The city is putting out a tender for helpers in the entrance halls of its libraries, offices and clinics, and I want us in it with about 100 a year. What they want is a wheeled robot with a screen on its chest and two arms with grippers. It greets people, walks them to the right desk at 0.5 m/s and hands them small things: a leaflet, a cup, a bottle. Each hand takes 0.3 kg and things up to 65 mm wide, and gives them over at about 700 mm above the floor, 350 mm clear of the body. One hand per object will do.

The halls have tiled floors and 1 in 12 ramps. With its arms down it has to pass a 900 mm doorway and turn round within that width. Keep it under 900 mm high, 550 mm deep and 45 kg. With both hands full and in any pose it must stand on a 10 degree slope, the usual appliance test. The emergency stop has to halt it within 150 mm on the level, and no arm may drop when the power goes. Children will be all over it, so the arm joints must be closed to fingers or stay 25 mm open (ISO 13854). It mustn't drive off a step, and drinks will get spilled on it. Their safety people insist on 24 V throughout. Reckon on four hours at 70 W average, then a charge overnight. Their own technicians look after it, so the battery and a whole arm must come off with hand tools, and staff must be able to push it aside when it's switched off.

We're a small machine builder with sheet metal, machining and assembly in house. Around us are the usual suppliers for castings, extrusions, plastics of every sort, printing, springs, wiring and circuit boards.

The designer's answer:

## What the hall asks in newtons

I put the mass at 34 kg, and work the loads with 39 kg as a heavy case. A 1 in 12 ramp then pulls with 39 × 9.81 / 12 = 32 N. With 2% rolling drag the wheels must push 40 N.

A level arm with its load is the worst case for the joints. I estimate 1.0 kg of upper arm at 180 mm from the shoulder, 0.8 kg of forearm at 340, 0.4 kg of hand at 530 and the 0.3 kg load at 617. That makes 8.3 N m at the shoulder and about 3 N m at the elbow.

## Driven wheels in the middle, and sprung

The arms set the width, 788 mm. With the driven wheels midway, the robot turns within a circle of about 790 mm. Wheels 175 mm further back would swing the elbows round a circle of about 890 mm, which leaves 5 mm a side in a 900 mm passage.

Central wheels between two casters have a weakness. At the foot of a 1 in 12 ramp a rigid base hangs on its casters, with the wheels 7 mm off the floor. So both wheels sit on one swing axle, pivoted 140 mm ahead of them, which rises 9 mm and drops 8. A flat aluminium beam joins the two milled links, so that the body cannot roll on its springs.

Each 150 mm wheel is pressed down by 77 N of spring and about 24 N of axle weight. Two 60 W gearmotors give 2.5 N m each: 2 × 2.5 / 0.075 = 67 N against the 40 needed. At 75 rpm the robot does 0.59 m/s.

## Staying upright with both arms out

Two loaded arms held forward shift 1.7 kg m ahead of the wheels. Ballast would eat into the 45 kg, so the 3.8 kg battery goes 105 mm behind the wheels and gives back 0.4 kg m. Four small casters stand under the corners, 156 mm out each way and 3 mm clear of a level floor. They catch a tilt, and on a level floor they take no load off the driven wheels.

## A shoulder that the cable runs through

Each arm has a forward swing, an outward lift, an elbow and a wrist roll. The links are 240 and 230 mm, with 155 mm from the wrist to the fingertip.

A swing motor in line with the shoulder would be simplest, but it would block the end of the shaft where the arm's cable enters. So the motor hangs 111 mm below, and a toothed belt on pulleys of 24 and 72 teeth drives a hollow steel shaft with an 18 mm bore. The 12 N m rating covers the 8.3, and the belt pulls 12 / 0.0573 = 210 N. The shaft runs in two 6006 bearings 50 mm apart. Their size follows from the bore, not from the load.

The lift is a 12 N m servo held in the jaws of a milled block. Its two horns carry the upper arm channel through hubs, which run in bearings in the side cheeks, so the servo's own shaft does not carry the arm alone.

## Elbow, wrist and grip

The elbow servo gives 5 N m for the 3 needed. One leg of the forearm's fork is driven, and the other turns on a stub axle in a floating bearing. The wrist servo is hollow, for the gripper's lead, and self-locking. A pin stops the hand at 93 degrees either way, so that nobody winds the lead up.

One self-locking servo turns one finger, and meshed teeth turn the other. Its 2.2 N m is shared by two fingers at 101.5 mm, about 11 N a finger. The fingers swing, so on a 65 mm object the pads lean apart by 18 degrees each. With rubber at a friction of 0.6, the grip left along the hand is 2 × 10.8 × (0.6 × 0.95 − 0.31) = 5.6 N, against 2.9 N of weight. Parallel jaws would grip wide things better, but need slides in a hand whose body is 49 mm long.

## Fingers and the gap under the arm

The arm passes through a 70 mm slot in the shoulder's skin. A shutter on the arm closes the slot above it. Underneath, a fixed guard with a round drum and an inner shutter close the armpit. Where the hanging arm meets the shoulder, 25.8 mm stays open.

## Skins and frame for 100 a year

The body halves are large and few, so they are vacuum-formed in ABS on one shared tool, then routed. The arm covers run to 200 or 400 of a kind and need screw bosses inside, which a formed sheet cannot give, so they are injection-moulded. Small shaped pieces such as shutters, bosses and guards are sintered in PA12, which needs no tool.

The frame is four posts of 20 mm aluminium profile on a 3 mm laser-cut steel chassis. A welded frame would have fewer joints, but the slots let brackets and shells be set to their seams before they are tightened. Most of the arm's machined pieces are 6061, and the channels are laser-cut and bent in 5052.

## Power, stopping and wiring

A 24 V, 15 Ah pack holds 360 Wh, or 5.1 hours at 70 W. A 3 A charger fills it in about five hours.

The stop button opens two relays in series and the brake supply. Spring-applied brakes then close on the wheels and on the swing, lift and elbow of each arm, while the computer stays on. Three spring-return key switches release the brakes of the left arm, the right arm or the wheels, also when the robot is switched off.

Each arm has one chain of cable from servo to servo, through the shoulder shaft, across the joints and down the hollow wrist. A laser scanner, eight ultrasonic units, four downward-looking sensors and two switching edges along the hem watch the surroundings.

## Building it and taking it apart

The axle and casters go under the chassis, then come posts, screen, electrics and skirts. Each arm is built and run on a bench on its own shoulder plate, then hung on the frame by four M5 screws. The shells close round the shoulders last. The battery slides out at the back after four hatch screws and two clamp screws.

## Check against the brief

- **Size:** met. 788 mm wide, 780 high, and 465 deep over the stop button. It turns within about 790 mm. Width and circle both grow to about 840 mm once the arms rest 4 degrees out with open hands, which still passes the 900.
- **Mass:** met on paper at 34 kg, and also in the 39 kg case. To be weighed.
- **Handover:** met. The pads reach 397 mm ahead of the body at 695 mm height.
- **Load and width:** the joints carry 0.3 kg within their ratings, and the hand opens to 75 mm. The grip on smooth 65 mm objects is to be tested.
- **Speed and ramp:** met on the level at 0.59 m/s, and the ramp takes 40 N of the 67. On the ramp the speed is missed: there, backward or with an arm raised, the controller keeps to 0.3 m/s. The city must say whether that will do, as going faster would lengthen the stop downhill.
- **10 degree slope:** to be tested. I estimate 10.5 degrees in the worst direction with both loaded arms out, which is thin and must be worked out again from weighed parts. The rear caster lifts earlier, at about 6 degrees, and the body then leans on its springs. The wheel brakes hold 2 × 3.2 / 0.075 = 85 N against a downhill pull of 66, but on smooth tile the tyres grip with only about that, so it may slide. Before release the tyres need a tread with more grip, or the axle more spring load, reckoned against what that takes off the casters.
- **Stop within 150 mm:** 6.8 J against 66 N of grip on smooth tile (friction 0.4 on 83 N a wheel, as braking eases the axle) is 103 mm, before the time that the brakes take to close. To be tested.
- **No dropping arm:** to be tested. Spring brakes close at swing, lift and elbow, and must hold 8.3 N m at the shoulder and 3 at the elbow. The wrist has no brake, and a lopsided load could roll it. That could tip a hot drink over someone, so its servo is self-locking like the gripper's. An arm must be supported before its release key is turned. Children could press a plain button too, so all three releases are spring-return key switches, and the hall's front desk keeps the key at hand to free anyone caught.
- **Finger gaps:** missed at the shoulder, and to be tested at the elbow. With the arm hanging, the inner shutter's step lies 27 mm under the guard. With just 25, sintering at 0.3 mm for each of the two, screw play of 0.2 at each and 0.3 in the bent channel could leave 23.7. But the arm's side comes within 25.8 mm of the guard's back wall, too little for the tolerances, and about 23 if someone pushes the arm in against its stop, which also brings the elbow within 15 mm of the body. The lift's inner stop must move 4 degrees outward and the arms rest 3 degrees clear of it, which adds about 50 mm of width with the hands open. For that the arm has to be laid out anew in its resting pose, with its cable and a driver's way to its cover screws. At a bend of 110 degrees the notch at the elbow would narrow to 3.5 mm, with 5 N m / 0.075 m = 67 N behind it at the rated torque. So the controller ends the bend at 60 degrees and a pin at 63. There the notch's edge, 59 mm from the axis, is still 48 degrees short of the place where the upper arm leaves the round elbow, 54 mm from the axis: √(59² + 54² − 2 × 59 × 54 × cos 48°) = 46 mm. A level forearm then needs the upper arm 30 degrees forward; the handover is done with a straight arm. Two places are to be tried with a child's finger probe: the forearm's sides, which pass the upper arm's rounded corners at about 28 mm, and the slit of 5 mm between the notch and the round elbow. The swing and the wrist are closed to fingers, with seams of about 2 mm.
- **Steps:** the front sensors see the floor 250 mm beyond the caster, and braking at 1.2 m/s² takes 145 mm. To be tested.
- **Spills:** a gutter under the roof joint leads water past the frame. The vents in the back would let it in, so a hood, open only below, is bonded over each five. The two mouths measure 2 × 82 × 12 = 1970 mm², more than the 1350 of the fan. To be tested.
- **24 V and four hours:** the four hours are met, and the battery and all drives are 24 V. The computer and screen run at 12 V from a converter and the sensors at 5 V, which the city's safety people must accept.
- **Service:** met with hand tools, though both shells and the roof rail come off to change an arm.
- **Pushing it when off:** to be tested, since the push also turns the 40:1 gearing. Someone must hold the wheel release, for which staff need the key, and with a flat pack the charger must be plugged in. Away from a socket it then stays put: the city must say whether that will do, or the wheel brakes need a release by hand lever.

## Open points

The model below does not show the lift's new stop and the arms' new resting pose yet.

- **Release waits for:** the lift stop and the arm's layout around it, and the wheels' grip on the slope, then all the tests named above.
- **It also waits for:** the city's answers on ramp speed, on moving the robot with a flat pack and on the 12 V and 5 V supplies.

One limit follows from the arm layout: the lift only goes outward, so the hands never come closer than the 650 mm between the shoulders. The brief allows that.

design.py (build123d, millimetres) builds the pieces and their assembly, and ends with product, the parts list, where each made piece names the folder of its shop programs. Its other words: bodies: what moves as one, the first standing still; joins: how the copies of a body hold; joints: a tree, each at 0 in the pose drawn; stops: copies that meet at the end of a range; couples: gears, screws, belts and cables; rolls: how it runs on the floor; springs: their two ends; cables: drawn only; order: each copy with the way it comes from, and how far; show: about six seconds of the product at work; along: threaded on before the wire is fixed; yearly: how many are made in a year; spec: the ratings, loads, sizes and flows of such a product; drives: what moves each axis; tools: tool points with their payload. Part 1 of 5:

FILE: design.py
"""Dual-arm service robot: a wheeled body with a chest screen, and two arms of four axes and a gripper each."""

from collections import defaultdict, namedtuple
from functools import cache
from math import acos, asin, atan2, cos, degrees, hypot, pi, radians, sin, sqrt, tan

from build123d import *


X, Y, Z = Vector(1, 0, 0), Vector(0, 1, 0), Vector(0, 0, 1)
BOTH = (1, -1)
CUT, KEEP = Mode.SUBTRACT, Mode.INTERSECT

# ---------------------------------------------------------------- axes
SHOULDER_Z, ARM_X = 695, 325
UPPER_ARM, FOREARM, HAND = 240, 230, 155
SWING, LIFT, BEND, ROLL = (-45, 150), (0, 90), (0, 60), (-90, 90)
NOTCH_BEND = 113  # the forearm's notch would clear the upper arm this far; the bend ends sooner, while a finger still has room
OVERRUN = 3  # degrees from the controller's limit to the stop pin
OPENING = 75  # between the fingertips

# ---------------------------------------------------------------- body skin
BODY_W, BODY_H = 454, 780
BODY_D = 440
CROWN_R, CORNER_R, ROOF_R, EDGE_R = 1000, 72, 6000, 28
CROWN_Y = CROWN_R - BODY_D / 2
SIDE_DRAFT, ROOF_DRAFT, SKIRT_DRAFT = 3, 1.5, 1.5
SHELL, SEAM = 3, 0.6
SEAM_Z, HEM_Z, TUCK_Z, TUCK = 155, 35, 110, 13
NECK_X, NECK_R = 243, 63.5
NECK_ROWS = ((203, 769, 490), (238, 758, 632))  # x, top and bottom of the flare to each shoulder
ARCH_R, ARCH_Z = 93, 21
PANEL_W, PANEL_TOP, PANEL_FOOT, PANEL_R = 300, (733, 749), (562, 528), 12  # heights at the sides and in the middle
SCREEN_W, SCREEN_H, SCREEN_Z = 206, 152, 643
EYE_D, EYE_Z = 10, 543
STRIP_W, STRIP_H = 298, 30
LAP, GAP = 8, 0.4  # of a frame behind the shell, and round a flush panel
SONAR_D, FRONT_SONAR, REAR_SONAR = 16, (134, 176), (145, 275)  # flush in the dark strip, above the scanner's beam, and in the back
SIDE_SONAR = (120, 190)  # in both sides, ahead of and behind each hanging hand
CLIFF_D, FRONT_CLIFF, REAR_CLIFF = 12, (106, 177), (145, 175)  # in the dark strip, above the scanner's beam, and in the back
CLIFF_PORT, CLIFF_PORT_DROP = (22, 14), 2  # each looks through an open slot, which lies this far toward the floor
CLIFF_TILT, CLIFF_ROLL = 45, 30  # down and outward: they see the floor 250 beyond the caster
HATCH_W, HATCH_H, HATCH_RIM = 244, 150, (16, 8)  # it reaches down to the seam
STOP_Z, ROCKER_Z, JACK_Z = 690, 625, 590  # on the back
RELEASE_D, RELEASE_L, RELEASES = 16, 22, {"left": (-80, ROCKER_Z), "right": (80, ROCKER_Z), "wheel": (0, 555)}  # key switches on the back that release the brakes
VENTS = [(s * 80, 660 + 12 * k) for s in BOTH for k in range(5)]
VENT_L, VENT_W = 70, 6
HOOD, HOOD_DROP = (88, 68, 15), 10  # over each five vents: width, height and how far it stands out; its mouth is this far below the lowest vent

# ---------------------------------------------------------------- arm skin
COVER, SPLIT = 2.5, 0.15  # wall; half the seam between two halves
DRAFT, LIMB_DRAFT = 0.7, 1.5  # of the moulded covers
SHUT_OFF, RUN_OUT = 3, 10  # draft where the cavity shuts on the core; how far the core runs on out of an open end
ROOT_R, NOTCH_R = COVER / 2, 2  # between two walls of a cover; in the corners of the forearm's notch
SHOULDER_ROWS = ((0, 58, 64, 3), (24, 58, 64, 2.85), (48, 59, 63, 2.4), (71.5, 61, 61, 2))  # along, half depth, half height, fullness
SLOT_W, SLOT_END, CAP_END = 70, 47, 47  # the upper arm's way through the shoulder
SHUTTER_END = 138  # degrees from straight down
FINGER_GAP = 27  # what stays open under the shoulder when the arm hangs: 25 by ISO 13854, and 2 for tolerances
RING_D, RING_X = 118, (236, 252)
DISC_D, DISC_H, DISC_HOLE, DISC_LAND = 66, 6, 56, 2.5
SHOULDER_DISC, ELBOW_DISC = 52.5, 63  # seats, from the middle of the arm
SLEEVE_W, SLEEVE_R, SLEEVE_TOP, SLEEVE_END = 88, 16, 43, 202
SLEEVE_D = 68
BARREL_R, BARREL_L, BARREL_EDGE, BARREL_EYE, RUNNING = 54, 106, 7, 84, 1.5
FOREARM_ROWS = ((0, 65, 54, 5, SHUT_OFF), (35, 65.5, 51, 4.8, SHUT_OFF), (69, 65, 47.5, 4.5, SHUT_OFF),  # with more draft beside the notch
                (104, 62.5, 45, 3.4), (138, 57, 43, 2.8), (173, 48.5, 41, 2.3), (207.5, 39, 39, 2))
COLLAR_AT, COLLAR_L, COLLAR_D = 208, 36, (78, 76, 66)  # down from the elbow
PALM_AT, GRIPPER_L = 246, 49
GRIPPER_TOP, GRIPPER_FOOT, GRIPPER_R = (86, 64), (80, 58), 14
FINGER_X, FINGER_AT = 20, 276
FINGER_L = FOREARM + HAND - FINGER_AT
GRIP = round(degrees(asin(OPENING / 2 / (FINGER_L - 6))))

# ---------------------------------------------------------------- chassis and frame
DECK_Z, DECK_T, DECK_INSET = 112, 3, 8
DECK_TOP = DECK_Z + DECK_T
TRACK, WHEEL_D, WHEEL_W, WASHER_T = 370, 150, 40, 4
CASTER_Y, CASTER_D, CASTER_TRAIL, CASTER_BOLTS = 175, 75, 24, (27, 21)
ANTI_TIP_AT, ANTI_TIP_D, ANTI_TIP_TRAIL, ANTI_TIP_H, ANTI_TIP_STEM = (156, 156), 40, 12, 56, 15  # a small caster under each corner
ANTI_TIP_LIFT, LEG_D = 3, 20  # clear of a level floor
LEG_L = DECK_Z - ANTI_TIP_H - ANTI_TIP_LIFT
LINK_X, LINK_W, LINK_ARM, LINK_H, LINK_HUB, LINK_LUG = 118, 42, 22.8, 18, 52, 42
PIVOT_Y, SPRING_Y, BEAM_Y, BUFFER_Y = 140, 82, 45, 40  # ahead of the wheels
BEAM, BEAM_BOLTS, GUIDE_L, GUIDE_WASHER, DROOP_WASHER = (10, 40), 14, 50, 1.6, 16
SPRING_D, SPRING_WIRE, SPRING_COILS, SPRING_FREE = 18, 2.8, 5, 33.2  # 77 N and 6.1 N/mm at each wheel, beside 24 N of its own weight: too stiff for the body to snap through
SPRING_L = DECK_Z - WHEEL_D / 2 - LINK_H / 2
PIVOT_BLOCK, BUSH_FLANGE, END_PLAY = (16, 30, 49), 1, 0.1  # the play is on each side of a link
PIVOT_X, SPRING_X = LINK_X - BUSH_FLANGE - END_PLAY - PIVOT_BLOCK[0] / 2, LINK_X + LINK_ARM / 2
BATTERY, BATTERY_Y, SHELF_Z, STEEL_T, PAD_T = (180, 130, 110), 105, SEAM_Z + 2, 1.5, 4  # behind the wheels, against the arms' reach
PROFILE, POST_X, POST_Y, POST_TOP = 20, 159, 120, 758
RAIL_Z, PLATE_Z, REAR_BOSS_Z, FRONT_BOSS_Z = (340, 560, 745), (580, 725), (230, 480, 720), (230, 440, 640)
FRONT_BOSS_X, TAB_T, TAB_BOLTS = 185, 3, 9  # outboard of the posts, where a driver reaches from behind
ROOF_RAIL, ROOF_EDGE, ROOF_BOLTS = (30, 10, 1.5), 1, 8
RAIL_L, FRAME_Y = 2 * POST_X - PROFILE, POST_Y + PROFILE / 2
ALU_T = 2
DISPLAY, DISPLAY_Y, VESA = (236, 177, 22.5), 15.5 - BODY_D / 2, 75
GASKET_T = 4
FRAME_BACK = DISPLAY_Y - 0.7 * GASKET_T
SCANNER_Y, SCANNER_AHEAD, SCANNER_Z = -152, 28, 124  # its bracket, and how far it stands ahead of that; its beam runs 160 above the floor
SPEAKERS, FAN = [(s * 75, -74) for s in BOTH], (0, -74)
GROUND, LUG_T, LUG_L, LUG_D, GUARD_T = (125, 170), 0.8, 10, 3.2, 1.5
CABLE_HOLES = [(s * 128, 80) for s in BOTH] + [(s * 185, s * 95) for s in BOTH]  # for the wheel drives, and for the safety edges
TRAY, TRAY_Z, TRAY_BOLTS, STANDOFF = (290, 250), 450, 137, 10
POWER_BOARD, POWER_AT, CONTROL_BOARD, CONTROL_AT = (150, 132), (-55, -58), (120, 80), (-70, 58)
DRIVERS, CONVERTER, MODULE, MODULE_EARS = ((85, -60), (85, 60)), (-55, 48), (70, 60, 24), 42

# ---------------------------------------------------------------- shoulder swing
PLATE_X, PLATE_T, SPIGOT_D, SPIGOT_L = POST_X + PROFILE / 2, 6, 62, 2
B6006, B6002, B6803, B6801, B6805 = (30, 55, 13), (15, 32, 9), (17, 26, 5), (12, 21, 5), (25, 37, 7)
BEARING_SPAN, LOCK_NUT_H = 50, 9
HOUSING_X, HOUSING_L, HOUSING_D, FOOT_D, FOOT_PCD = PLATE_X + PLATE_T - SPIGOT_L, 67, 72, 92, 82
SHAFT_X, SHAFT_BORE, FLANGE_X, FLANGE_D, FLANGE_T, FLANGE_PCD, PILOT_D = 128, 18, 249, 54, 8, 45, 24
PULLEY_X, PULLEY_W, BELT_W, BELT_PITCH, TEETH = 137, 22, 15, 5, (24, 72)
BELT_CENTRES = 110.9  # for a belt of 475, which pulls 210 N at the rated torque
MOTOR_X, BRACKET_T = 131, 3
MOTOR_D, MOTOR_L, MOTOR_PCD, MOTOR_PILOT, MOTOR_SHAFT, MOTOR_KEY = 52, 116, 42, 32, 12, 4  # the wheel gearmotors are of the same frame size
SWING_STOP_R, SWING_PIN, SWING_SEAT, SWING_GROOVE, SWING_MID = 30.5, 6, 13, 2.5, sum(SWING) / 2

# ---------------------------------------------------------------- arm structure
SERVO, SERVO_NOSE, HORN_T, HORN_D, HORN_PCD = (80, 50, 44), 22, 3, 38, 30
LIFT_BRAKE, LIFT_BRAKE_AT = (28, 10), (-12, 0, -SERVO[1] / 2)
LEAD_Z, LEAD_SLOT, LEAD_CLIP = SERVO[1] / 2 + 4, (-68, 12), (-25, 8)  # the arm's lead on the lift servo: its height, the floor and width of its slot, its clip's screw
MINI, MINI_NOSE, MINI_HORN, MINI_PCD = (46, 28, 34), 11, 2, 14
BLOCK_BACK, BLOCK_W, BLOCK_H, JAW_END = FLANGE_X - ARM_X, 72, 66, -30
CHEEK_T, CHEEK_R, LIFT_STOP_R = 8, 25, 18
ARM_PIN, PIN_SEAT = 4, 11.5
SLIP, LEAD_IN = 0.3, 0.6  # room for a servo in its channel or jaws, which the screws take up; chamfer at a seat's mouth
CHANNEL_IN, CHANNEL_WEB, CHANNEL_HALF = SERVO[1] + SLIP, -26, 21
CHANNEL_OUT = CHANNEL_IN / 2 + ALU_T
FORK_IN, FORK_T, FORK_W, FORK_AT = 112, 3, 42, 61
HOLDER_END, BEND_STOP_R = 50, 15
SPINE_IN, SPINE_WEB, SPINE_EDGE, SPINE_BLOCK = MINI[1] + SLIP, -16, 14, (32, MINI[1], 20)
WRIST_HORN, WRIST_SEAT, WRIST_D, WRIST_FLAT, WRIST_T, EAR_H = 206, 236, 58, 27, 15, 31
WRIST_SERVO = WRIST_HORN - MINI_HORN - MINI[2] / 2
PALM_T, PALM_PCD = 6, 32
ROLL_STOP_R, ROLL_STOP_AT, ROLL_SEAT, ROLL_GROOVE = 24.5, 270, 8, 3  # the wrist's stop pin stands in the housing and runs in an arc slot in the palm
LINK_T, MODULE_M, BACKLASH = 3, 2, 0.15
FINGER_Y = MINI[2] / 2 + MINI_HORN
KNUCKLE_PINS, KNUCKLE_PIN_L, KNUCKLE = ((0, -43), (0, -53)), 45, 58

# ---------------------------------------------------------------- fits and holes
BEARING_FIT, SHAFT_FIT, PIN_FIT = 0.015, 0.01, 0.02  # interference: an N7 seat, a ground k6 shaft, a dowel in its reamed hole
FLOAT = 0.3  # end room of a bearing beside a servo, whose own bearings locate the link
PITCH = {2.5: 0.45, 3: 0.5, 4: 0.7, 5: 0.8, 6: 1, 8: 1.25}
CLEARANCE = {2.5: 2.9, 3: 3.4, 4: 4.5, 5: 5.5, 6: 6.6, 8: 9}
FLOATING = {4: 6, 5: 7.5}  # under a flanged screw: the body skin is set to its seams before it is tightened
FLANGED, INSERT_FLANGE = {4: (5.6, 9, 9), 5: (6.4, 10.5, 11)}, 1  # heat-set inserts: hole, length and a flange that spans the floating hole, so that the screw clamps only metal
COUNTERBORE = {3: 6.5, 4: 8}
CLINCH = {3: (4.2, 6.3, 1.5), 5: (6.4, 8.7, 2), 6: (8.7, 11, 4)}  # shank, body, height
Holes = namedtuple("Holes", "kind d depth way points through sunk cone", defaults=(True, 0, 0))


def ring(count, pcd, z, start=0):
    return [(pcd / 2 * cos(radians(start + 360 * k / count)), pcd / 2 * sin(radians(start + 360 * k / count)), z) for k in range(count)]


def polar(r, angle):
    return r * cos(radians(angle)), r * sin(radians(angle))


def corners(x, y, z, at=(0, 0)):
    return [(at[0] + i * x, at[1] + j * y, z) for i in BOTH for j in BOTH]


def clear(m, depth, way, points, sunk=0, cone=False):
    """Holes that screws of size m pass, seen from their heads; way points out of the face."""
    return Holes("drill", CLEARANCE[m], depth, way, points, True, sunk, 2.24 * m * cone)


def tapped(m, depth, way, points, through=False):
    return Holes("tap", m, depth, way, points, through)


def reamed(d, depth, way, points, through=False):
    return Holes("ream", d, depth, way, points, through)


def plain(d, depth, way, points, through=True):
    return Holes("drill", d, depth, way, points, through)


def head_room(holes):
    return COUNTERBORE[next(m for m, d in CLEARANCE.items() if d == holes.d)]


def pilot_depth(holes):
    """How deep the drill goes at full diameter ahead of a tap or reamer."""
    return holes.depth + (0 if holes.through else 3 * PITCH[holes.d] if holes.kind == "tap" else 0)


# ---------------------------------------------------------------- features
def spot(at, way=Z, x=None):
    return Location(Plane(origin=at, x_dir=x, z_dir=way))


def block(xs, ys, zs, mode=Mode.ADD):
    with Locations((sum(xs) / 2, sum(ys) / 2, sum(zs) / 2)):
        Box(abs(xs[1] - xs[0]), abs(ys[1] - ys[0]), abs(zs[1] - zs[0]), mode=mode)


def rods(d, length, starts=((0, 0, 0),), way=Z, mode=Mode.ADD):
    with Locations(*[spot(p, way) for p in starts]):
        Cylinder(d / 2, length, align=(Align.CENTER, Align.CENTER, Align.MIN), mode=mode)


def pegs(d, length, starts=((0, 0, 0),), mode=Mode.ADD, draft=DRAFT):
    """Upright cones that start at diameter d and widen as they rise; with a negative draft they narrow."""
    with Locations(*starts):
        Cone(d / 2, d / 2 + length * tan(radians(draft)), length, align=(Align.CENTER, Align.CENTER, Align.MIN), mode=mode)


def drill(*sets):
    for h in sets:
        rods(h.d, h.depth, h.points, -h.way, CUT)
        if h.kind == "tap" and not h.through:
            rods(round(h.d - PITCH[h.d], 2), pilot_depth(h), h.points, -h.way, CUT)
        if h.sunk:
            rods(head_room(h), h.sunk, h.points, -h.way, CUT)
        if h.cone:
            with Locations(*[spot(p, -h.way) for p in h.points]):
                Cone(h.cone / 2, h.d / 2, (h.cone - h.d) / 2, align=(Align.CENTER, Align.CENTER, Align.MIN), mode=CUT)


def lead_in(d, at=(0, 0, 0), way=Z):
    """The chamfer at the mouth of a seat; way points into it."""
    with Locations(spot(at, way)):
        Cone(d / 2 + LEAD_IN, d / 2, LEAD_IN, align=(Align.CENTER, Align.CENTER, Align.MIN), mode=CUT)


def insert_seat(m, at, way):
    """The hole for a flanged insert, with a recess that lets its flange lie flush."""
    hole, length, flange = FLANGED[m]
    drill(plain(hole, length + 2, way, [at], False), plain(flange + 0.4, INSERT_FLANGE, way, [at], False))


def drill_points(*sets):
    """The 118 degree cone that the drill leaves under a blind reamed hole."""
    for h in sets:
        with Locations(*[spot(Vector(p) - h.way * h.depth, -h.way) for p in h.points]):
            Cone(h.d / 2 - 0.1, 0, 0.3 * (h.d - 0.2), align=(Align.CENTER, Align.CENTER, Align.MIN), mode=CUT)


def span(size, middle=0):
    return middle - size / 2, middle + size / 2


def rounded(w, h, r, at=(0, 0)):
    with BuildSketch() as sketch:
        with Locations(at):
            RectangleRounded(w, h, r)
    return sketch.sketch


def polygon(points):
    with BuildSketch() as sketch:
        with BuildLine():
            Polyline(*points, close=True)
        make_face()
    return sketch.sketch


def arc_slot(r, width, middle, sweep):
    with BuildSketch() as sketch:
        SlotArc(Edge.make_three_point_arc(*[polar(r, middle + k * sweep / 2) for k in (-1, 0, 1)]), width)
    return sketch.sketch


def stop_slot(r, pin, middle, limits):
    """The sizes of an arc slot, 1 wider than its pin, whose ends the pin meets just past the limits."""
    return r, pin + 1, middle, limits[1] - limits[0] + 2 * OVERRUN - degrees(1 / r)


def chamfered(profile):
    """A half section (r, z, chamfer) with its corners broken."""
    points = []
    for before, (r, z, *c), after in zip(profile[-1:] + profile[:-1], profile, profile[1:] + profile[:1]):
        for other in (before, after) if c else ():
            far = hypot(other[0] - r, other[1] - z)
            points.append((r + (other[0] - r) * c[0] / far, z + (other[1] - z) * c[0] / far))
        points += [] if c else [(r, z)]
    return points


def spin(profile, mode=Mode.ADD):
    revolve(Plane.XZ * polygon(chamfered(profile)), Axis.Z, mode=mode)


def tube(inside, outside, z0, z1, c=0):
    c = (c,) if c else ()
    return [(inside / 2, z0, *c), (outside / 2, z0, *c), (outside / 2, z1, *c), (inside / 2, z1, *c)]


def folded(points, t):
    """The section of a bent strip about its middle line, with an inside radius of one thickness."""
    with BuildSketch() as sketch:
        with BuildLine():
            FilletPolyline(*points, radius=1.5 * t)
            offset(amount=t / 2, side=Side.BOTH, kind=Kind.INTERSECTION)
        make_face()
        for end, inner in ((points[0], points[1]), (points[-1], points[-2])):
            with Locations(Location(end, degrees(atan2(end[1] - inner[1], end[0] - inner[0])))):
                Rectangle(t, 1.2 * t, align=(Align.MIN, Align.CENTER), mode=CUT)
    return sketch.sketch


def hat(inside, height, end, t):
    """Feet on y = 0 out to end, and a crown whose outer face is at height."""
    leg = (inside + t) / 2
    return folded([(-end, t / 2), (-leg, t / 2), (-leg, height - t / 2), (leg, height - t / 2), (leg, t / 2), (end, t / 2)], t)


# ================================================================ body skin
def plan(inset=0, draft=0):
    """The body from above: crowned front and back, drafted sides. With draft the crown rises to a faint ridge."""
    lean, reach = radians(SIDE_DRAFT), CROWN_R - CORNER_R
    across = (BODY_W / 2) * cos(lean) - CORNER_R + CROWN_Y * sin(lean)
    turn = asin(across / reach) - lean
    centre = Vector(reach * sin(turn), CROWN_Y - reach * cos(turn))
    on_crown = lambda a: Vector((CROWN_R - inset) * sin(a), CROWN_Y - (CROWN_R - inset) * cos(a))
    on_side = centre + Vector(cos(lean), -sin(lean)) * (CORNER_R - inset)
    flip = lambda p, i, j: (p.X * i, p.Y * j)
    with BuildSketch() as sketch:
        with BuildLine():
            for j in BOTH:
                if not draft:
                    ThreePointArc(flip(on_crown(turn), -1, j), flip(on_crown(0), 1, j), flip(on_crown(turn), 1, j))
                for i in BOTH:
                    if draft:
                        Line((0, j * (CROWN_Y - (CROWN_R - inset) / cos(radians(draft)))), flip(on_crown(radians(draft)), i, j))
                        RadiusArc(flip(on_crown(radians(draft)), i, j), flip(on_crown(turn), i, j), -i * j * (CROWN_R - inset))
                    RadiusArc(flip(on_crown(turn), i, j), flip(on_side, i, j), -i * j * (CORNER_R - inset))
                    Line(flip(on_side, i, j), (i * (BODY_W / 2 - inset / cos(lean)), 0))
        make_face()
    return sketch.sketch


def under_roof(inset, j, mode):
    """The front (j = 1) or rear half of the roof, that far under the skin."""
    with Locations((0, j * ROOF_R * sin(radians(ROOF_DRAFT)), BODY_H - ROOF_R * cos(radians(ROOF_DRAFT)))):
        Sphere(ROOF_R - inset, rotation=(90, 0, 0), mode=mode)


@cache
def torso(inset=0, low=SEAM_Z, reach=NECK_X):
    """The front half of the body as a solid, with the flares to both shoulders."""
    with BuildPart() as part:
        extrude(Plane.XY.offset(low) * plan(inset), amount=BODY_H, dir=Z)
        under_roof(inset, 1, KEEP)
        split(bisect_by=Plane.XZ)
        fillet([e for e in part.edges() if e.bounding_box().min.Z > SHOULDER_Z and e.center().Y < -1], EDGE_R - inset)
        (x0, top0, foot0), (x1, top1, foot1) = NECK_ROWS
        drop, rise = (share * inset * hypot(1, step / (x1 - x0)) for share, step in ((0.9, top0 - top1), (1.05, foot1 - foot0)))
        for s in BOTH:
            loft([spot((s * x, 0, (top - drop + foot + rise) / 2), s * X, Z) * Face(Wire.make_circle((top - drop - foot - rise) / 2)) for x, top, foot in NECK_ROWS])
            extrude(spot((s * (x0 + 20), 0, SHOULDER_Z), s * X, Z) * Face(Wire.make_circle(NECK_R - inset)), amount=reach - x0 - 20)
        split(bisect_by=Plane.XZ.offset(SEAM / 2 if not inset else 0.1))
    return part.part


@cache
def torso_room():
    return torso(SHELL, SEAM_Z - 25, NECK_X + 12)


@cache
def bare_shell():
    with BuildPart() as part:
        add(torso())
        add(torso_room(), mode=CUT)
    return part.part


FRONT = Plane.XZ.offset(BODY_D / 2 + 5)  # sketches of the front are drawn here


def through_front(sketch, mode):
    extrude(FRONT * sketch, amount=40, dir=Y, mode=mode)


def on_crown(x, z, inset=0):
    """The place on the front at x and z, with its z out of the body."""
    angle = asin(x / CROWN_R)
    out = Vector(sin(angle), -cos(angle), 0)
    return spot(Vector(0, CROWN_Y, z) + out * (CROWN_R - inset), out, Z.cross(out))


def crown_holes(d, depth, places, inset=0):
    return [plain(d, depth, (p := on_crown(x, z, inset)).z_axis.direction, [tuple(p.position)]) for x, z in places]


def on_flank(s, y, z, inset=0):
    """The place on the side s at y and z, with its z out of the body."""
    lean = radians(SIDE_DRAFT)
    out = Vector(s * cos(lean), sin(lean) * y / abs(y), 0)
    return spot(Vector(s * (BODY_W / 2 - abs(y) * tan(lean)), y, z) - out * inset, out, Z.cross(out))


def crown_layer(outline, outer, inner):
    """An outline on the front, between two depths under the skin."""
    with BuildPart() as part:
        through_front(outline, Mode.ADD)
        rods(2 * (CROWN_R - outer), BODY_H, [(0, CROWN_Y, 0)], mode=KEEP)
        rods(2 * (CROWN_R - inner), BODY_H, [(0, CROWN_Y, 0)], mode=CUT)
    return part.part


def panel_outline(grow=0):
    with BuildSketch() as sketch:
        with BuildLine():
            for side, middle in (PANEL_TOP, PANEL_FOOT):
                ThreePointArc((-PANEL_W / 2, side), (0, middle), (PANEL_W / 2, side))
            for s in BOTH:
                Line((s * PANEL_W / 2, PANEL_TOP[0]), (s * PANEL_W / 2, PANEL_FOOT[0]))
        make_face()
        fillet(sketch.vertices(), PANEL_R)
        if grow:
            offset(amount=grow)
    return sketch.sketch


def strip_notch():
    return rounded(STRIP_W, 2 * STRIP_H, 6, (0, SEAM_Z))


def hatch_outline(grow=0):
    return rounded(HATCH_W + 2 * grow, HATCH_H + grow + 30, 14 + grow, (0, SEAM_Z + (HATCH_H + grow - 30) / 2))


def hatch_way(grow=0):
    return rounded(HATCH_W - 2 * (HATCH_RIM[0] - grow), 2 * (HATCH_H - HATCH_RIM[1] + grow), 8 + grow, (0, SEAM_Z))


def above_seam():
    split(bisect_by=Plane.XY.offset(SEAM_Z))


def pair(x, z):
    return [(s * x, z) for s in BOTH]


def cliff_ports(at, inset):
    """The slots in a wall whose inner face lies that far under the skin"""
    with BuildSketch() as sketch:
        for s, (x, z) in zip(BOTH, pair(*at)):
            with Locations(Location((on_crown(x, z, inset).position.X, z), s * CLIFF_ROLL - 90) * Pos(CLIFF_PORT_DROP, 0)):
                SlotOverall(*CLIFF_PORT)
    return sketch.sketch


side_sonars = lambda inset: [on_flank(s, -SIDE_SONAR[0], SIDE_SONAR[1], inset) for s in BOTH]
SIDE_HOLES = [plain(SONAR_D + 0.2, 10, p.z_axis.direction, [tuple(p.position)]) for p in side_sonars(-1)]


@cache
def make_front_shell():
    with BuildPart() as part:
        add(bare_shell())
        through_front(panel_outline(GAP), CUT)
        through_front(strip_notch(), CUT)
        drill(*SIDE_HOLES)
    return part.part


def rear_openings():
    """Hatch, vents, stop button, key switches, rocker switch, charging socket, cliff sensors and screw wells"""
    with BuildSketch() as sketch:
        add(hatch_outline(GAP))
        with Locations(*VENTS):
            SlotOverall(VENT_L, VENT_W)
        with Locations((0, STOP_Z)):
            Circle(22.5 / 2)
        with Locations((0, ROCKER_Z)):
            RectangleRounded(20.4, 13, 1.6)
        with Locations((0, JACK_Z)):
            Circle(8.2 / 2)
        with Locations(*RELEASES.values()):
            Circle(RELEASE_D / 2 + 0.3)
        add(cliff_ports(REAR_CLIFF, SHELL))
        with Locations(*[(s * POST_X, z) for s in BOTH for z in REAR_BOSS_Z]):
            Circle(WELL_SPIGOT / 2 + 0.15)
    return sketch.sketch


WELL_D, WELL_SPIGOT, WELL_FLOOR = 12, 15, 5
REAR_HOLES = crown_holes(SONAR_D + 0.2, 10, pair(*REAR_SONAR), -1) + SIDE_HOLES


@cache
def make_rear_shell():
    with BuildPart() as part:
        add(bare_shell())
        through_front(rear_openings(), CUT)
        drill(*REAR_HOLES)
    return part.part


def hood(wall):
    w, h, deep = HOOD
    with BuildPart() as part:
        extrude(Plane.XY.offset(-3 - wall) * rounded(w - 2 * wall, 2 * (h - wall), 14 - wall), amount=deep + 3, dir=Z)
        fillet(part.edges().group_by(Axis.Z)[-1], 5 - wall)
    return part.part


@cache
def make_vent_hood():
    """Bonded over five vents in the back; it is open only below, so that a spill runs past them"""
    with BuildPart() as part:
        add(hood(0))
        add(hood(SHELL), mode=CUT)
        block(span(2 * HOOD[0]), (0, 2 * HOOD[1]), span(4 * HOOD[2]), KEEP)
        rods(2 * CROWN_R, 2 * HOOD[1], [(0, -HOOD[1] / 2, -CROWN_R)], Y, CUT)
    return part.part


@cache
def tub(inset=0):
    """The skirt as a solid: upright at the seam, tucked in toward the hem."""
    fall = TUCK_Z - HEM_Z
    with BuildPart() as part:
        shares = [1.28 * k / 5 for k in range(6)]
        loft([Plane.XY.offset(TUCK_Z - f * fall) * plan(TUCK * f**3 + inset * hypot(1, 3 * TUCK * f * f / fall), SKIRT_DRAFT) for f in shares])
        extrude(Plane.XY.offset(TUCK_Z) * plan(inset, SKIRT_DRAFT), amount=SEAM_Z - TUCK_Z + 22, dir=Z)
    return part.part


@cache
def make_skirt():
    with BuildPart() as part:
        add(tub())
        add(tub(SHELL), mode=CUT)
        block((SEAM / 2, BODY_W), span(2 * BODY_D), (HEM_Z, SEAM_Z - 2 * SEAM), KEEP)
        rods(2 * ARCH_R, 2 * BODY_D, [(0, -BODY_D, ARCH_Z)], Y, CUT)  # the rear arch is like the front one
    return part.part


SKIRT_BLOCK, SKIRT_BLOCKS = (30, 14, 26), (50, 130)
SKIRT_SCREW = 19


@cache
def make_skirt_block():
    """Bonded inside the skirt; it lies on the chassis"""
    w, h, deep = SKIRT_BLOCK
    with BuildPart() as part:
        block(span(w), (0, h), (-deep, 0))
        rods(2 * (CROWN_R - SHELL), h, [(0, 0, SHELL - CROWN_R)], Y, KEEP)
        insert_seat(4, (0, 0, -SKIRT_SCREW), -Y)
    return part.part


LINER_BACK, LINER_R, LINER_FLANGE = CASTER_Y - 68, 45, 20
LINER_FRONT = [(inset - BODY_D / 2, z) for inset, z in ((10, DECK_Z), (10, 100), (12, 75), (19, 45), (31, 22))]  # it follows the skirt
LINER_HOLES = clear(3, SHELL, -Z, [(s * x, -y, DECK_Z - SHELL) for s in BOTH for x, y in ((83, 180), (35, LINER_BACK + 11))])


@cache
def make_arch_liner():
    t, straight = SHELL, LINER_BACK + LINER_R
    flange = lambda wall: folded([(wall, DECK_Z - 20), (wall, DECK_Z - t / 2), (wall - LINER_FLANGE * wall / abs(wall), DECK_Z - t / 2)], t)
    with BuildPart() as part:
        extrude(rounded(2 * (ARCH_R + t), 400, LINER_R + t, (0, t - LINER_BACK - 200)), amount=DECK_Z - 3 * t)
        extrude(rounded(2 * ARCH_R, 400, LINER_R, (0, -LINER_BACK - 200)), amount=DECK_Z, mode=CUT)
        for s in BOTH:
            extrude(Plane.XZ.offset(straight + t) * flange(s * (ARCH_R + t / 2)), amount=BODY_D / 2, dir=-Y)
        extrude(Plane.YZ * Pos(t / 2 - LINER_BACK - 100, 0) * flange(100), amount=ARCH_R - LINER_R - t, both=True)
        extrude(Plane.YZ * polygon([*LINER_FRONT, (0, LINER_FRONT[-1][1]), (0, DECK_Z + 1), (LINER_FRONT[0][0], DECK_Z + 1)]), amount=BODY_W, both=True, mode=KEEP)
        drill(LINER_HOLES)
    return part.part


@cache
def make_screen_panel():
    with BuildPart() as part:
        add(crown_layer(panel_outline(), 0, SHELL))
        through_front(rounded(SCREEN_W, SCREEN_H, 2, (0, SCREEN_Z)), CUT)
        drill(*crown_holes(EYE_D + 0.4, 10, [(0, EYE_Z)], -1))
    return part.part


@cache
def make_scanner_window():
    with BuildPart() as part:
        add(crown_layer(rounded(STRIP_W + 2 * LAP, STRIP_H + LAP, 3, (0, SEAM_Z + (STRIP_H + LAP) / 2)), SHELL, 2 * SHELL))
        drill(*crown_holes(SONAR_D + 0.2, 10, pair(*FRONT_SONAR), -1))
        through_front(cliff_ports(FRONT_CLIFF, 2 * SHELL), CUT)
    return part.part


HATCH_SCREWS = [(s * (HATCH_W / 2 - 9), SEAM_Z + HATCH_H / 2 + k * 50) for s in BOTH for k in BOTH]


@cache
def make_hatch():
    """The battery comes out here"""
    with BuildPart() as part:
        add(crown_layer(hatch_outline(), 0, SHELL))
        above_seam()
        drill(*crown_holes(5, 10, HATCH_SCREWS, -1))
    return part.part


@cache
def make_hatch_frame():
    with BuildPart() as part:
        add(crown_layer(hatch_outline(LAP), SHELL, 2 * SHELL))
        add(crown_layer(hatch_way(4), SHELL + 1, SHELL + 9))  # a rib round the opening
        for x, z in HATCH_SCREWS:
            seat = on_crown(x, z, SHELL + 1)
            rods(12, 8, [seat.position], -seat.z_axis.direction)
        through_front(hatch_way(), CUT)
        above_seam()
        drill(*crown_holes(5, 14, HATCH_SCREWS))
    return part.part


def inside_wall(z0, z1):
    extrude(Plane.XY.offset(z0) * plan(SHELL), amount=z1 - z0, dir=Z, mode=KEEP)


def boss(d, x, start, foot):
    """A column from the frame to the shell, with a foot to bond."""
    rods(d, 100, [(x, -start, 0)], -Y)
    rods(28, 50, [(x, foot - BODY_D / 2, 0)], -Y)
    inside_wall(-20, 20)


@cache
def make_front_boss():
    with BuildPart() as part:
        boss(16, FRONT_BOSS_X, FRAME_Y + TAB_T, 42)
        insert_seat(5, (FRONT_BOSS_X, -FRAME_Y - TAB_T, 0), Y)
    return part.part


@cache
def make_rear_boss():
    """Its spigot finds the routed hole in the shell"""
    wall = -on_crown(POST_X, 0, SHELL / 2).position.Y
    with BuildPart() as part:
        boss(WELL_D + 5, POST_X, FRAME_Y, 23)
        rods(WELL_SPIGOT, wall - FRAME_Y, [(POST_X, -FRAME_Y, 0)], -Y)
        rods(WELL_D, 100, [(POST_X, -FRAME_Y - WELL_FLOOR, 0)], -Y, CUT)
        drill(plain(FLOATING[4], WELL_FLOOR, Y, [(POST_X, -FRAME_Y, 0)]))
    return part.part


TONGUE_Z, TONGUE_L, SEAM_LAP, SEAM_CLIPS, SEAM_PLAY = 350, 330, 15, (-140, 0, 140), 0.2
side_wall = lambda y: BODY_W / 2 - SHELL / cos(radians(SIDE_DRAFT)) - abs(y) * tan(radians(SIDE_DRAFT))
TONGUE_BACK = side_wall(0) - 3.5


@cache
def make_seam_tongue():
    """Bonded inside the front shell's side; the rear shell's side slides over it"""
    lap, tip = SEAM_LAP, side_wall(SEAM_LAP - 3) - SEAM_PLAY
    with BuildPart() as part:
        section = [(side_wall(lap), -lap), (side_wall(0), 0), (side_wall(0) - SEAM_PLAY, 0.3), (tip, lap - 3), (tip - 1, lap), (TONGUE_BACK + 0.5, lap), (TONGUE_BACK, lap - 3), (TONGUE_BACK, -lap)]
        extrude(polygon(section), amount=TONGUE_L / 2, both=True)
    return part.part


@cache
def make_seam_clip():
    """Bonded inside the rear shell's side; it hooks behind the tongue"""
    root, end, lip = SEAM_LAP + 2, 2 * SEAM_LAP + 2, TONGUE_BACK - SEAM_PLAY
    with BuildPart() as part:
        extrude(polygon([(side_wall(root), root), (side_wall(end), end), (lip - 2.5, end), (lip - 2.5, 3), (lip - 1, 3), (lip, 6), (lip, root)]), amount=20, both=True)
    return part.part


ROOF_LAP_L, GUTTER = 376, (4, 2.5)


@cache
def make_roof_lap():
    """Bonded under the front shell's roof. It bears the rear shell's roof, lies over the roof rail, and its gutter leads a spill out past the frame"""
    foot = POST_TOP + ROOF_RAIL[1] + 0.3
    with BuildPart() as gutter:
        block(span(ROOF_LAP_L + 2), span(GUTTER[0]), (foot, BODY_H))
        under_roof(SHELL + GUTTER[1], 1, CUT)
    with BuildPart() as part:
        block(span(ROOF_LAP_L), span(2 * SEAM_LAP), (foot, BODY_H))
        chamfer(part.edges().filter_by(Axis.X).group_by(Axis.Z)[0], 1)
        under_roof(SHELL, 1, KEEP)
        under_roof(SHELL + SEAM_PLAY / 2, -1, KEEP)
        add(gutter.part, mode=CUT)
    return part.part


CLIFF_L, CLIFF_FOOT = 30, 25  # the sensor's barrel; the foot of its mount
CLIFF_AIM = Rot(CLIFF_TILT, 0, 0)


@cache
def make_cliff_mount():
    """Bonded inside the skin; it aims a cliff sensor at the floor, with its face in the open slot"""
    out = (CLIFF_AIM * Pos(0, 0, 1)).position
    with BuildPart() as part:
        rods(CLIFF_D + 6, 32, [out * 10], -out)
        split(bisect_by=Plane.XY, keep=Keep.BOTTOM)
        rods(CLIFF_FOOT, 2, way=-Z)
        rods(CLIFF_D + 0.3, CLIFF_L, way=-out, mode=CUT)
        pegs(CLIFF_D - 2, 12, [CLIFF_AIM], CUT, 15)
    return part.part


FRAME_TOP, WEDGE_T, WINDOW = 747, 8, (SCREEN_W + 8, SCREEN_H + 8)


@cache
def make_screen_frame():
    """Bonded behind the shell's opening; it carries the panel"""
    with BuildSketch() as outline:
        add(panel_outline(LAP))
        add(rounded(BODY_W, 400, 1, (0, FRAME_TOP - 200)), mode=KEEP)
        add(rounded(*WINDOW, 2, (0, SCREEN_Z)), mode=CUT)
        with Locations(*pair(POST_X + 25, FRAME_TOP - 2)):  # clear of the roof's rounded corners
            RectangleRounded(80, 80, 14, mode=CUT)
    with BuildPart() as part:
        add(crown_layer(outline.sketch, SHELL, 2 * SHELL))
        drill(*crown_holes(EYE_D + 0.4, 10, [(0, EYE_Z)]))
    return part.part


def behind_frame(z0, z1):
    rods(2 * (CROWN_R - 2 * SHELL), z1 - z0, [(0, CROWN_Y, z0)], mode=KEEP)


@cache
def make_screen_wedge():
    """It fills the gap between the curved frame and the flat gasket"""
    with BuildPart() as part:
        block(span(WINDOW[0]), (-BODY_D / 2, FRAME_BACK), (0, WEDGE_T))
        behind_frame(0, WEDGE_T)
    return part.part


CAMERA_Y = -BODY_D / 2 + 14
CAMERA_HOLES = [(s * 14, CAMERA_Y, 0) for s in BOTH]


@cache
def make_camera_mount():
    with BuildPart() as part:
        block(span(40), (-BODY_D / 2, CAMERA_Y), span(16))
        behind_frame(-10, 10)
        drill(plain(EYE_D + 0.4, 20, Y, [(0, CAMERA_Y, 0)]), plain(1.7, 6, Y, CAMERA_HOLES, False))
    return part.part


@cache
def make_screen_gasket():
    with BuildPart() as part:
        extrude(rounded(DISPLAY[0] - 6, DISPLAY[1] - 3, 4), amount=GASKET_T)
        extrude(rounded(SCREEN_W + 9, SCREEN_H + 9, 2), amount=GASKET_T, mode=CUT)
    return part.part


# ================================================================ arm skin
def quarter(x, floor, high, half, full, side, draft=LIMB_DRAFT):
    """A quarter of a full oval across X, from under the parting to its crest on z, leaning in for the mould."""
    turns, lean = [pi / 2 * k / 200 for k in range(201)], tan(radians(draft))
    heights = [floor + (high - floor) * sin(t) ** (2 / full) for t in turns]
    fine = [Vector(x, side * (half - lean * z) * max(cos(t), 0) ** (2 / full) * (z < high), z) for z, t in zip(heights, turns)]
    run = [0]
    for a, b in zip(fine, fine[1:]):
        run.append(run[-1] + (b - a).length)
    points = [fine[0]]
    for k in range(1, 7):
        i = max(i for i, s in enumerate(run) if s <= run[-1] * k / 7)
        points.append(fine[i] + (fine[i + 1] - fine[i]) * ((run[-1] * k / 7 - run[i]) / (run[i + 1] - run[i])))
    return Edge.make_spline([*points, (x, 0, high)], [(Z - Y * side * lean) * (run[-1] / 7), Y * (-side * run[-1] / 7)], parameters=list(range(8)), scale=False)


def oval(row, wall, sides):
    x, high, half, full, floor = row[0], row[1] - wall, row[2] - wall, row[3], -1.5 if wall else -1
    arcs = [quarter(x, floor, high, half, full, s, *row[4:]) for s in sides]
    path = [arc @ 0 for arc in arcs] + [(x, 0, floor), (x, 0, high)] * (len(sides) == 1)
    return Face(Wire([*arcs, *(Edge.make_line(a, b) for a, b in zip(path, path[1:]))]))


@cache
def half_limb(rows, wall=0):
    """Half a limb along X whose head is round about the joint's axis Z; with wall, the room inside it."""
    rows = (*rows[:-1], (rows[-1][0] + bool(wall), *rows[-1][1:]))
    with BuildPart() as part:
        loft([oval(row, wall, BOTH) for row in rows])
        revolve(oval(rows[0], wall, (1,)), Axis.Z, 180)
    return part.part


def moulding(skin, hollow, parting=SPLIT):
    """A cover that is pulled along z: what the cavity leaves, less what the core takes."""
    add(skin)
    add(hollow, mode=CUT)
    split(bisect_by=Plane.XY.offset(parting))


def drafted_end(x, way=1):
    """Cuts off what lies beyond x, with a face that leans back."""
    split(bisect_by=Plane(origin=(x, 0, 0), z_dir=(-way * cos(radians(DRAFT)), 0, -sin(radians(DRAFT)))))


def gateway(x0, x1, high, r, draft=DRAFT):
    """The outline of a notch from the parting, with drafted sides and round shoulders."""
    splay = (high + 2) * tan(radians(draft))
    with BuildSketch() as sketch:
        add(polygon([(x0 - splay, -2), (x1 + splay, -2), (x1, high), (x0, high)]))
        fillet(sketch.vertices().group_by(Axis.Y)[-1], r)
    return Plane.XZ * sketch.sketch


def screw_holes(holes):
    rods(holes.d, holes.depth + 2, [(x, y, z + 1) for x, y, z in holes.points], -Z)


CHEEK_FACE = BLOCK_W / 2 + CHEEK_T
COVER_SCREWS = ((0, 20), (0, -20), (22, 0))  # under the disc
SHOULDER_COVER_HOLES = clear(3, COVER, Z, [(x, y, CHEEK_FACE + COVER) for x, y in COVER_SCREWS])
HOOKS, DISC_KEY = (60, 180, 300), polar(29.6, 120)  # of the disc


@cache
def shoulder_skin():
    with BuildPart() as part:
        add(half_limb(SHOULDER_ROWS))
        drafted_end(SHOULDER_ROWS[-1][0] - 0.1)
        pegs(DISC_D + 0.8, 20, [(0, 0, SHOULDER_DISC)], CUT)
        pegs(DISC_HOLE - 0.4, 20, [(0, 0, CHEEK_FACE + COVER)], CUT, SHUT_OFF)
    return part.part


@cache
def shoulder_hollow(up):
    """The cap closes the slot on the side up of y; underneath, the slot runs out toward the body."""
    land = SHOULDER_DISC - DISC_LAND
    with BuildPart() as part:
        add(half_limb(SHOULDER_ROWS, COVER))
        extrude(part.faces().sort_by(Axis.X)[-1], amount=RUN_OUT, dir=X)
        pegs(DISC_D + 5, 20, [(0, 0, land)], CUT)
        pegs(DISC_HOLE + 4.5, 20, [(0, 0, CHEEK_FACE)], CUT)
        pegs(12, land - CHEEK_FACE + 1, [(*polar(DISC_HOLE / 2, a), CHEEK_FACE - 1) for a in HOOKS], draft=-2)
        pegs(5, SHOULDER_DISC - CHEEK_FACE + 1.5, [(*DISC_KEY, CHEEK_FACE - 1)], draft=-2)
        rods(24, COVER + 2, [(0, 0, CHEEK_FACE - 1)])
        screw_holes(SHOULDER_COVER_HOLES)
        for side, end in ((up, SLOT_END), (-up, 100)):
            extrude(gateway(-100, end, SLOT_W / 2, SLEEVE_R), amount=100, dir=side * Y)
    return part.part


@cache
def make_shoulder_cover():
    with BuildPart() as part:
        moulding(shoulder_skin(), shoulder_hollow(1))
    return part.part


@cache
def make_mating_shoulder_cover():
    with BuildPart() as part:
        moulding(shoulder_skin(), shoulder_hollow(-1))
    return part.part


def drum(wall):
    """The section of the shoulder's round head about the lift axis Y, that far under the skin."""
    _, depth, r, full = SHOULDER_ROWS[0]
    edge = SLOT_W / 2 + 1
    with BuildSketch() as sketch:
        with BuildLine():
            rim = r * (1 - (edge / depth) ** full) ** (1 / full) - wall
            ThreePointArc((rim, -edge), (r - wall, 0), (rim, edge))
            Polyline((rim, edge), (0, edge), (0, -edge), (rim, -edge))
        make_face()
    return sketch.sketch


CAP_CREST = Pos(-4, 0, 4.5)  # it stands proud of the covers
CAP_HOLES = clear(3, 3, Z, [(BLOCK_BACK + 11, s * 13, BLOCK_H / 2 + 3) for s in BOTH])


@cache
def make_shoulder_cap():
    """The black strip that closes the top of the arm's slot."""
    top, foot = SHOULDER_ROWS[0][2], BLOCK_H / 2
    with BuildPart() as part:
        revolve(CAP_CREST * drum(0), Axis(CAP_CREST.position, Y))
        extrude(CAP_CREST * (Plane.YZ * (Rot(0, 0, 90) * drum(0))), amount=SLOT_END, dir=-X)
        with BuildPart(mode=Mode.PRIVATE) as room:
            revolve(drum(2), Axis.Y)
            extrude(Plane.YZ * (Rot(0, 0, 90) * drum(2)), amount=SLOT_END + 1, dir=-X)
        add(room.part, mode=CUT)
        extrude(Plane.XY.offset(CAP_END) * rounded(200, SLOT_W - 1, SLEEVE_R - 0.5, (100.5 - SLOT_END, 0)), amount=top, mode=KEEP)
        block((2 - SLOT_END, 8 - SLOT_END), span(24), (top - 12, top - 1.5))  # leg and foot
        block((-SLOT_END - 8, 8 - SLOT_END), span(24), (top - 12, top - 7))
        block((-SLOT_END - 8, -SLOT_END - 4.5), span(24), (foot, top - 7))
        block((BLOCK_BACK + 6, -SLOT_END - 4.5), span(36), (foot, foot + 3))
        drill(CAP_HOLES)
    return part.part


SLEEVE_SCREW, SLEEVE_BOLT, SHUTTER_EAR = 50, 13, 2  # under the shoulder cover
GUARD_WALL, GUARD_R, GUARD_END = 2, SLEEVE_TOP - RUNNING, 62  # the armpit guard's drum ends this many degrees from straight down
ARMPIT = BLOCK_H / 2 + GUARD_WALL
SLEEVE_STEP, SLEEVE_TAB = ARMPIT + FINGER_GAP + GUARD_WALL, CHANNEL_HALF + 0.3  # the shutters end at this seam, on both sides of the cover's tab
HEEL_SCREW = (-SLEEVE_BOLT, -70)  # of the inner shutter
SLEEVE_HOLES = clear(3, COVER, Z, [(SLEEVE_SCREW, s * SLEEVE_BOLT, CHANNEL_OUT + SHUTTER_EAR + COVER) for s in BOTH])
narrower = lambda down: (down - SLEEVE_TOP) * tan(radians(DRAFT))


def sleeve_section(down, wall, draft=DRAFT):
    """Whatever their draft, the sides lie that far under the skin halfway up their flats."""
    half, high = SLEEVE_W / 2 - 0.4 - narrower(down) - wall, SLEEVE_D / 2 - narrower(down) - wall
    half -= (high + SLEEVE_R - wall) / 2 * (tan(radians(draft)) - tan(radians(DRAFT)))
    return Pos(down, 0, 0) * Rot(0, 0, 90) * gateway(-half, half, high, SLEEVE_R - wall, draft)


@cache
def sleeve_skin():
    with BuildPart() as part:
        loft([sleeve_section(down, 0) for down in (SLEEVE_TOP - 1, SLEEVE_END + 1)], ruled=True)
        split(bisect_by=Plane.XY.offset(-1))
        drafted_end(SLEEVE_TOP, -1)
        drafted_end(SLEEVE_END)
        for s in BOTH:
            extrude(Plane.XY.offset(-2) * rounded(60, 60, 0.5, (SLEEVE_STEP + 0.2 - 30, s * (SLEEVE_TAB - 0.3 + 30))), amount=SLEEVE_D, dir=Z, taper=-DRAFT, mode=CUT)
        pegs(6.3, 10, SLEEVE_HOLES.points, CUT)
    return part.part


@cache
def sleeve_hollow():
    with BuildPart() as part:
        loft([sleeve_section(down, COVER, SHUT_OFF) for down in (SLEEVE_TOP - RUN_OUT - 1, SLEEVE_END + RUN_OUT + 1)], ruled=True)
        pegs(9.6, 10, [(x, y, z - COVER) for x, y, z in SLEEVE_HOLES.points], CUT)
        screw_holes(SLEEVE_HOLES)
    return part.part


@cache
def make_upper_arm_cover():
    """The front or the rear half; x runs down the arm. It is screwed at the top, and the elbow cover holds its lower end."""
    with BuildPart() as part:
        moulding(sleeve_skin(), sleeve_hollow())
    return part.part


def sleeve_top(wall=0):
    """The outline of the upper arm at the seam to the shutters."""
    inset = wall + narrower(SLEEVE_STEP)
    return Plane.XY.offset(-SLEEVE_STEP) * rounded(SLEEVE_W - 0.4 - 2 * inset, SLEEVE_D - 2 * inset, SLEEVE_R - wall)


@cache
def make_shutter():
    """It closes the shoulder's slot above the upper arm; the cover's screws clamp its two ears"""
    foot, ears = 0.3 - SLEEVE_TOP, [(s * CHANNEL_OUT, s * (CHANNEL_OUT + SHUTTER_EAR)) for s in BOTH]
    with BuildPart() as room:
        revolve(drum(3 + COVER), Axis.Y)
        for ear in ears:
            block((14, 70), ear, (foot - 1, foot + 13), CUT)
    with BuildPart() as cuff:
        extrude(sleeve_top(), amount=SLEEVE_STEP + foot + 1)
        extrude(sleeve_top(COVER), amount=SLEEVE_STEP, mode=CUT)
        split(bisect_by=Plane.YZ.offset(SLEEVE_TAB))
    with BuildPart() as part:
        revolve(drum(3), Axis.Y)
        extrude(Plane.XZ * polygon([(0, 0), (0, foot), (200, foot), polar(200, SHUTTER_END - 90)]), amount=SLEEVE_D / 2 - 1, both=True, mode=KEEP)
        add(room.part, mode=CUT)
        add(cuff.part)
        for ear in ears:
            block((-SLEEVE_BOLT - 6, 38), ear, (-SLEEVE_SCREW - 6, foot + 1))
        rods(2 * SLEEVE_TOP, SLEEVE_D, [(0, -SLEEVE_D / 2, 0)], Y, CUT)
        rods(CLEARANCE[3] + 0.4, SLEEVE_D, [(s * SLEEVE_BOLT, -SLEEVE_D / 2, -SLEEVE_SCREW) for s in BOTH], Y, CUT)
    return part.part

HEEL_HOLES = [clear(3, SHUTTER_EAR, s * Y, [(HEEL_SCREW[0], s * (CHANNEL_OUT + SHUTTER_EAR), HEEL_SCREW[1])]) for s in BOTH]


@cache
def make_inner_shutter():
    """It closes the upper arm toward the body: its wall wipes the armpit guard's drum, and its step stays a finger's gap under the guard"""
    with BuildPart() as part:
        extrude(sleeve_top(), amount=FINGER_GAP + GUARD_WALL - RUNNING)
        block((-SLEEVE_TAB, SLEEVE_W), span(SLOT_W), (-SLEEVE_STEP, 0), CUT)
        block((-SLEEVE_W, -SLEEVE_TAB - GUARD_WALL), span(SLOT_W), (GUARD_WALL - SLEEVE_STEP, 0), CUT)
        rods(2 * SLEEVE_TOP + 1, SLOT_W, [(0, -SLOT_W / 2, 0)], Y, CUT)
        for s in BOTH:
            block((-SLEEVE_TAB - 8, HEEL_SCREW[0] + 5), (s * CHANNEL_OUT, s * (CHANNEL_OUT + SHUTTER_EAR)), (HEEL_SCREW[1] - 5, GUARD_WALL - SLEEVE_STEP))
        drill(*HEEL_HOLES)
    return part.part


GUARD_HOLES = clear(3, GUARD_WALL, -Z, [(BLOCK_BACK + 13, s * 22, -ARMPIT) for s in BOTH])
GUARD_RIM = (52.5, 50, 43)  # how far its sides reach down inside the covers: at the axis, halfway, and at the ring
GUARD_SLOTS = (CHANNEL_IN / 2 - CLINCH[3][2] - 0.3, CHANNEL_OUT + 0.8)
GUARD_LIP = -17.5  # the opening under the lift brake reaches this far, where the drum is 1.6 thick


@cache
def make_armpit_guard():
    """A smooth pocket under the shoulder, with a drum about the lift axis; only the channel's two flanges pass it, in slots too narrow for a finger"""
    end, wide, turn = 0.1 - SHOULDER_ROWS[-1][0], SLOT_W / 2 + GUARD_WALL, GUARD_END - 90
    with BuildSketch() as side:
        with BuildLine():
            ThreePointArc((end, -GUARD_RIM[2]), (end / 2, -GUARD_RIM[1]), (0, -GUARD_RIM[0]))
            CenterArc((0, 0), GUARD_RIM[0], -90, GUARD_END)
            Polyline(polar(GUARD_RIM[0], turn), polar(CHEEK_R, turn), (0, -BLOCK_H / 2), (end, -BLOCK_H / 2), (end, -GUARD_RIM[2]))
        make_face()
        Circle(GUARD_R - GUARD_WALL, mode=CUT)
    with BuildSketch() as pocket:
        add(polygon([(end + GUARD_WALL, -ARMPIT), (end + GUARD_WALL, -70), (70, -70), (70, 0), (0, 0), (0, -ARMPIT)]))
        Circle(GUARD_R, mode=CUT)
    with BuildPart() as back:
        rods(2 * SHOULDER_ROWS[-1][2] - 1, GUARD_WALL, [(end, 0, 0)], X)
        block((end, 0), span(SLOT_W - 0.6), (-70, -ARMPIT), KEEP)
    with BuildPart() as ribs:  # they bear on the servo when a hand presses the drum
        rods(2 * GUARD_R - GUARD_WALL, GUARD_WALL, [(0, s * 19 - GUARD_WALL / 2, 0) for s in BOTH], Y)
        block((-CHANNEL_HALF, GUARD_R), span(SLOT_W), (-GUARD_R, JAWS[0]), KEEP)
    with BuildPart() as brake_room:
        rods(LIFT_BRAKE[0] + 1, GUARD_R, [LIFT_BRAKE_AT], -Z)
        block((GUARD_LIP, GUARD_R), span(SLOT_W), (-2 * GUARD_R, LIFT_BRAKE_AT[2] - LIFT_BRAKE[1] - 1), CUT)
    with BuildPart() as part:
        extrude(Plane.XZ * side.sketch, amount=wide, both=True)
        extrude(Plane.XZ * pocket.sketch, amount=SLOT_W / 2, both=True, mode=CUT)
        add([back.part, ribs.part])
        for s in BOTH:
            block((-CHANNEL_HALF - 3, GUARD_R), [s * y for y in GUARD_SLOTS], (-GUARD_R - 1, 0), CUT)
            extrude(Plane.XZ.offset(-s * (BLOCK_W / 2 - 0.1)) * cheek_outline(0.3), amount=CHEEK_T, dir=s * Y, mode=CUT)
        add(brake_room.part, mode=CUT)
        rods(7.5, 2 * wide, [(s * SLEEVE_BOLT, -wide, -SLEEVE_SCREW) for s in BOTH], Y, CUT)  # a driver's way to the upper arm cover's screws
        drill(GUARD_HOLES)
    return part.part


BARREL_WALL, BARREL_POSTS, BARREL_STANDOFF = 1.9, 12, 20  # each half is screwed to two standoffs on the elbow servo
BARREL_HOLES = clear(3, BARREL_R - CHANNEL_OUT - BARREL_STANDOFF, Z, [(s * BARREL_POSTS, 0, BARREL_R) for s in BOTH], cone=True)


def barrel(wall):
    with BuildPart() as part:
        extrude(Plane(origin=(0, 0, 0), x_dir=-Z, z_dir=X) * Face(Wire.make_circle(BARREL_R - wall)), amount=BARREL_L, both=True)
        for s in BOTH:
            drafted_end(s * (BARREL_L / 2 - wall), s)
        fillet(part.edges().filter_by(GeomType.LINE, reverse=True), BARREL_EDGE - wall)
        split(bisect_by=Plane.XY.offset(-1 - wall / 4))
    return part.part


@cache
def barrel_skin():
    sink = (BARREL_HOLES.cone - BARREL_HOLES.d) / 2
    with BuildPart() as part:
        add(barrel(0))
        pegs(BARREL_HOLES.d - 0.4, sink + 1, [(x, y, z - sink - 0.2) for x, y, z in BARREL_HOLES.points], CUT, 45)
    return part.part


@cache
def barrel_hollow():
    half = SLEEVE_W / 2 - narrower(UPPER_ARM - BARREL_R) + 0.1
    with BuildPart() as part:
        add(barrel(BARREL_WALL))
        pegs(7.5, 10, [(x, y, z - BARREL_HOLES.depth) for x, y, z in BARREL_HOLES.points], CUT)
        rods(BARREL_EYE, 2 * BARREL_L, [(-BARREL_L, 0, 0)], X)
        extrude(gateway(-half, half, half + 0.3 - (SLEEVE_W - SLEEVE_D) / 2, SLEEVE_R), amount=2 * BARREL_R, dir=Y)
        screw_holes(BARREL_HOLES)
    return part.part


@cache
def make_elbow_cover():
    """The front or the rear half; y is up."""
    with BuildPart() as part:
        moulding(barrel_skin(), barrel_hollow())
    return part.part


TONGUE_D, TONGUE_END, TONGUE_SCREW, SPINE_SCREW = 70, 230, 225, FORK_AT + 8
FOREARM_HOLES = clear(3, 3, Z, [(SPINE_SCREW, 0, SPINE_BLOCK[0] / 2 + 3), (TONGUE_SCREW, 0, WRIST_FLAT + 3)])
FOREARM_BOSSES = (9.6, 9)  # the second stays within the tongue's end


def swept(across, back=0):
    """The edge of all that the upper arm would sweep in front of and behind the elbow, up to the notch's own angle."""
    angle = radians(NOTCH_BEND)
    return (SLEEVE_D / 2 - 0.5 + back - abs(across) * cos(angle)) / sin(angle), across


@cache
def forearm_skin():
    end = FOREARM_ROWS[-1][0]
    with BuildPart() as part:
        add(half_limb(FOREARM_ROWS))
        drafted_end(end - 0.1)
        with Locations(spot((end - 2, 0, 0), X, -Z)):  # tongue inside the collar
            Cylinder(TONGUE_D / 2, TONGUE_END - end + 4, align=(Align.CENTER, Align.CENTER, Align.MIN))
        split(bisect_by=Plane.XY.offset(-0.5))
        fillet(part.edges().filter_by(GeomType.ELLIPSE), ROOT_R)
        drafted_end(TONGUE_END)
        pegs(DISC_D + 0.8, 20, [(0, 0, ELBOW_DISC)], CUT)
        pegs(6.3, 60, FOREARM_HOLES.points, CUT)
    return part.part
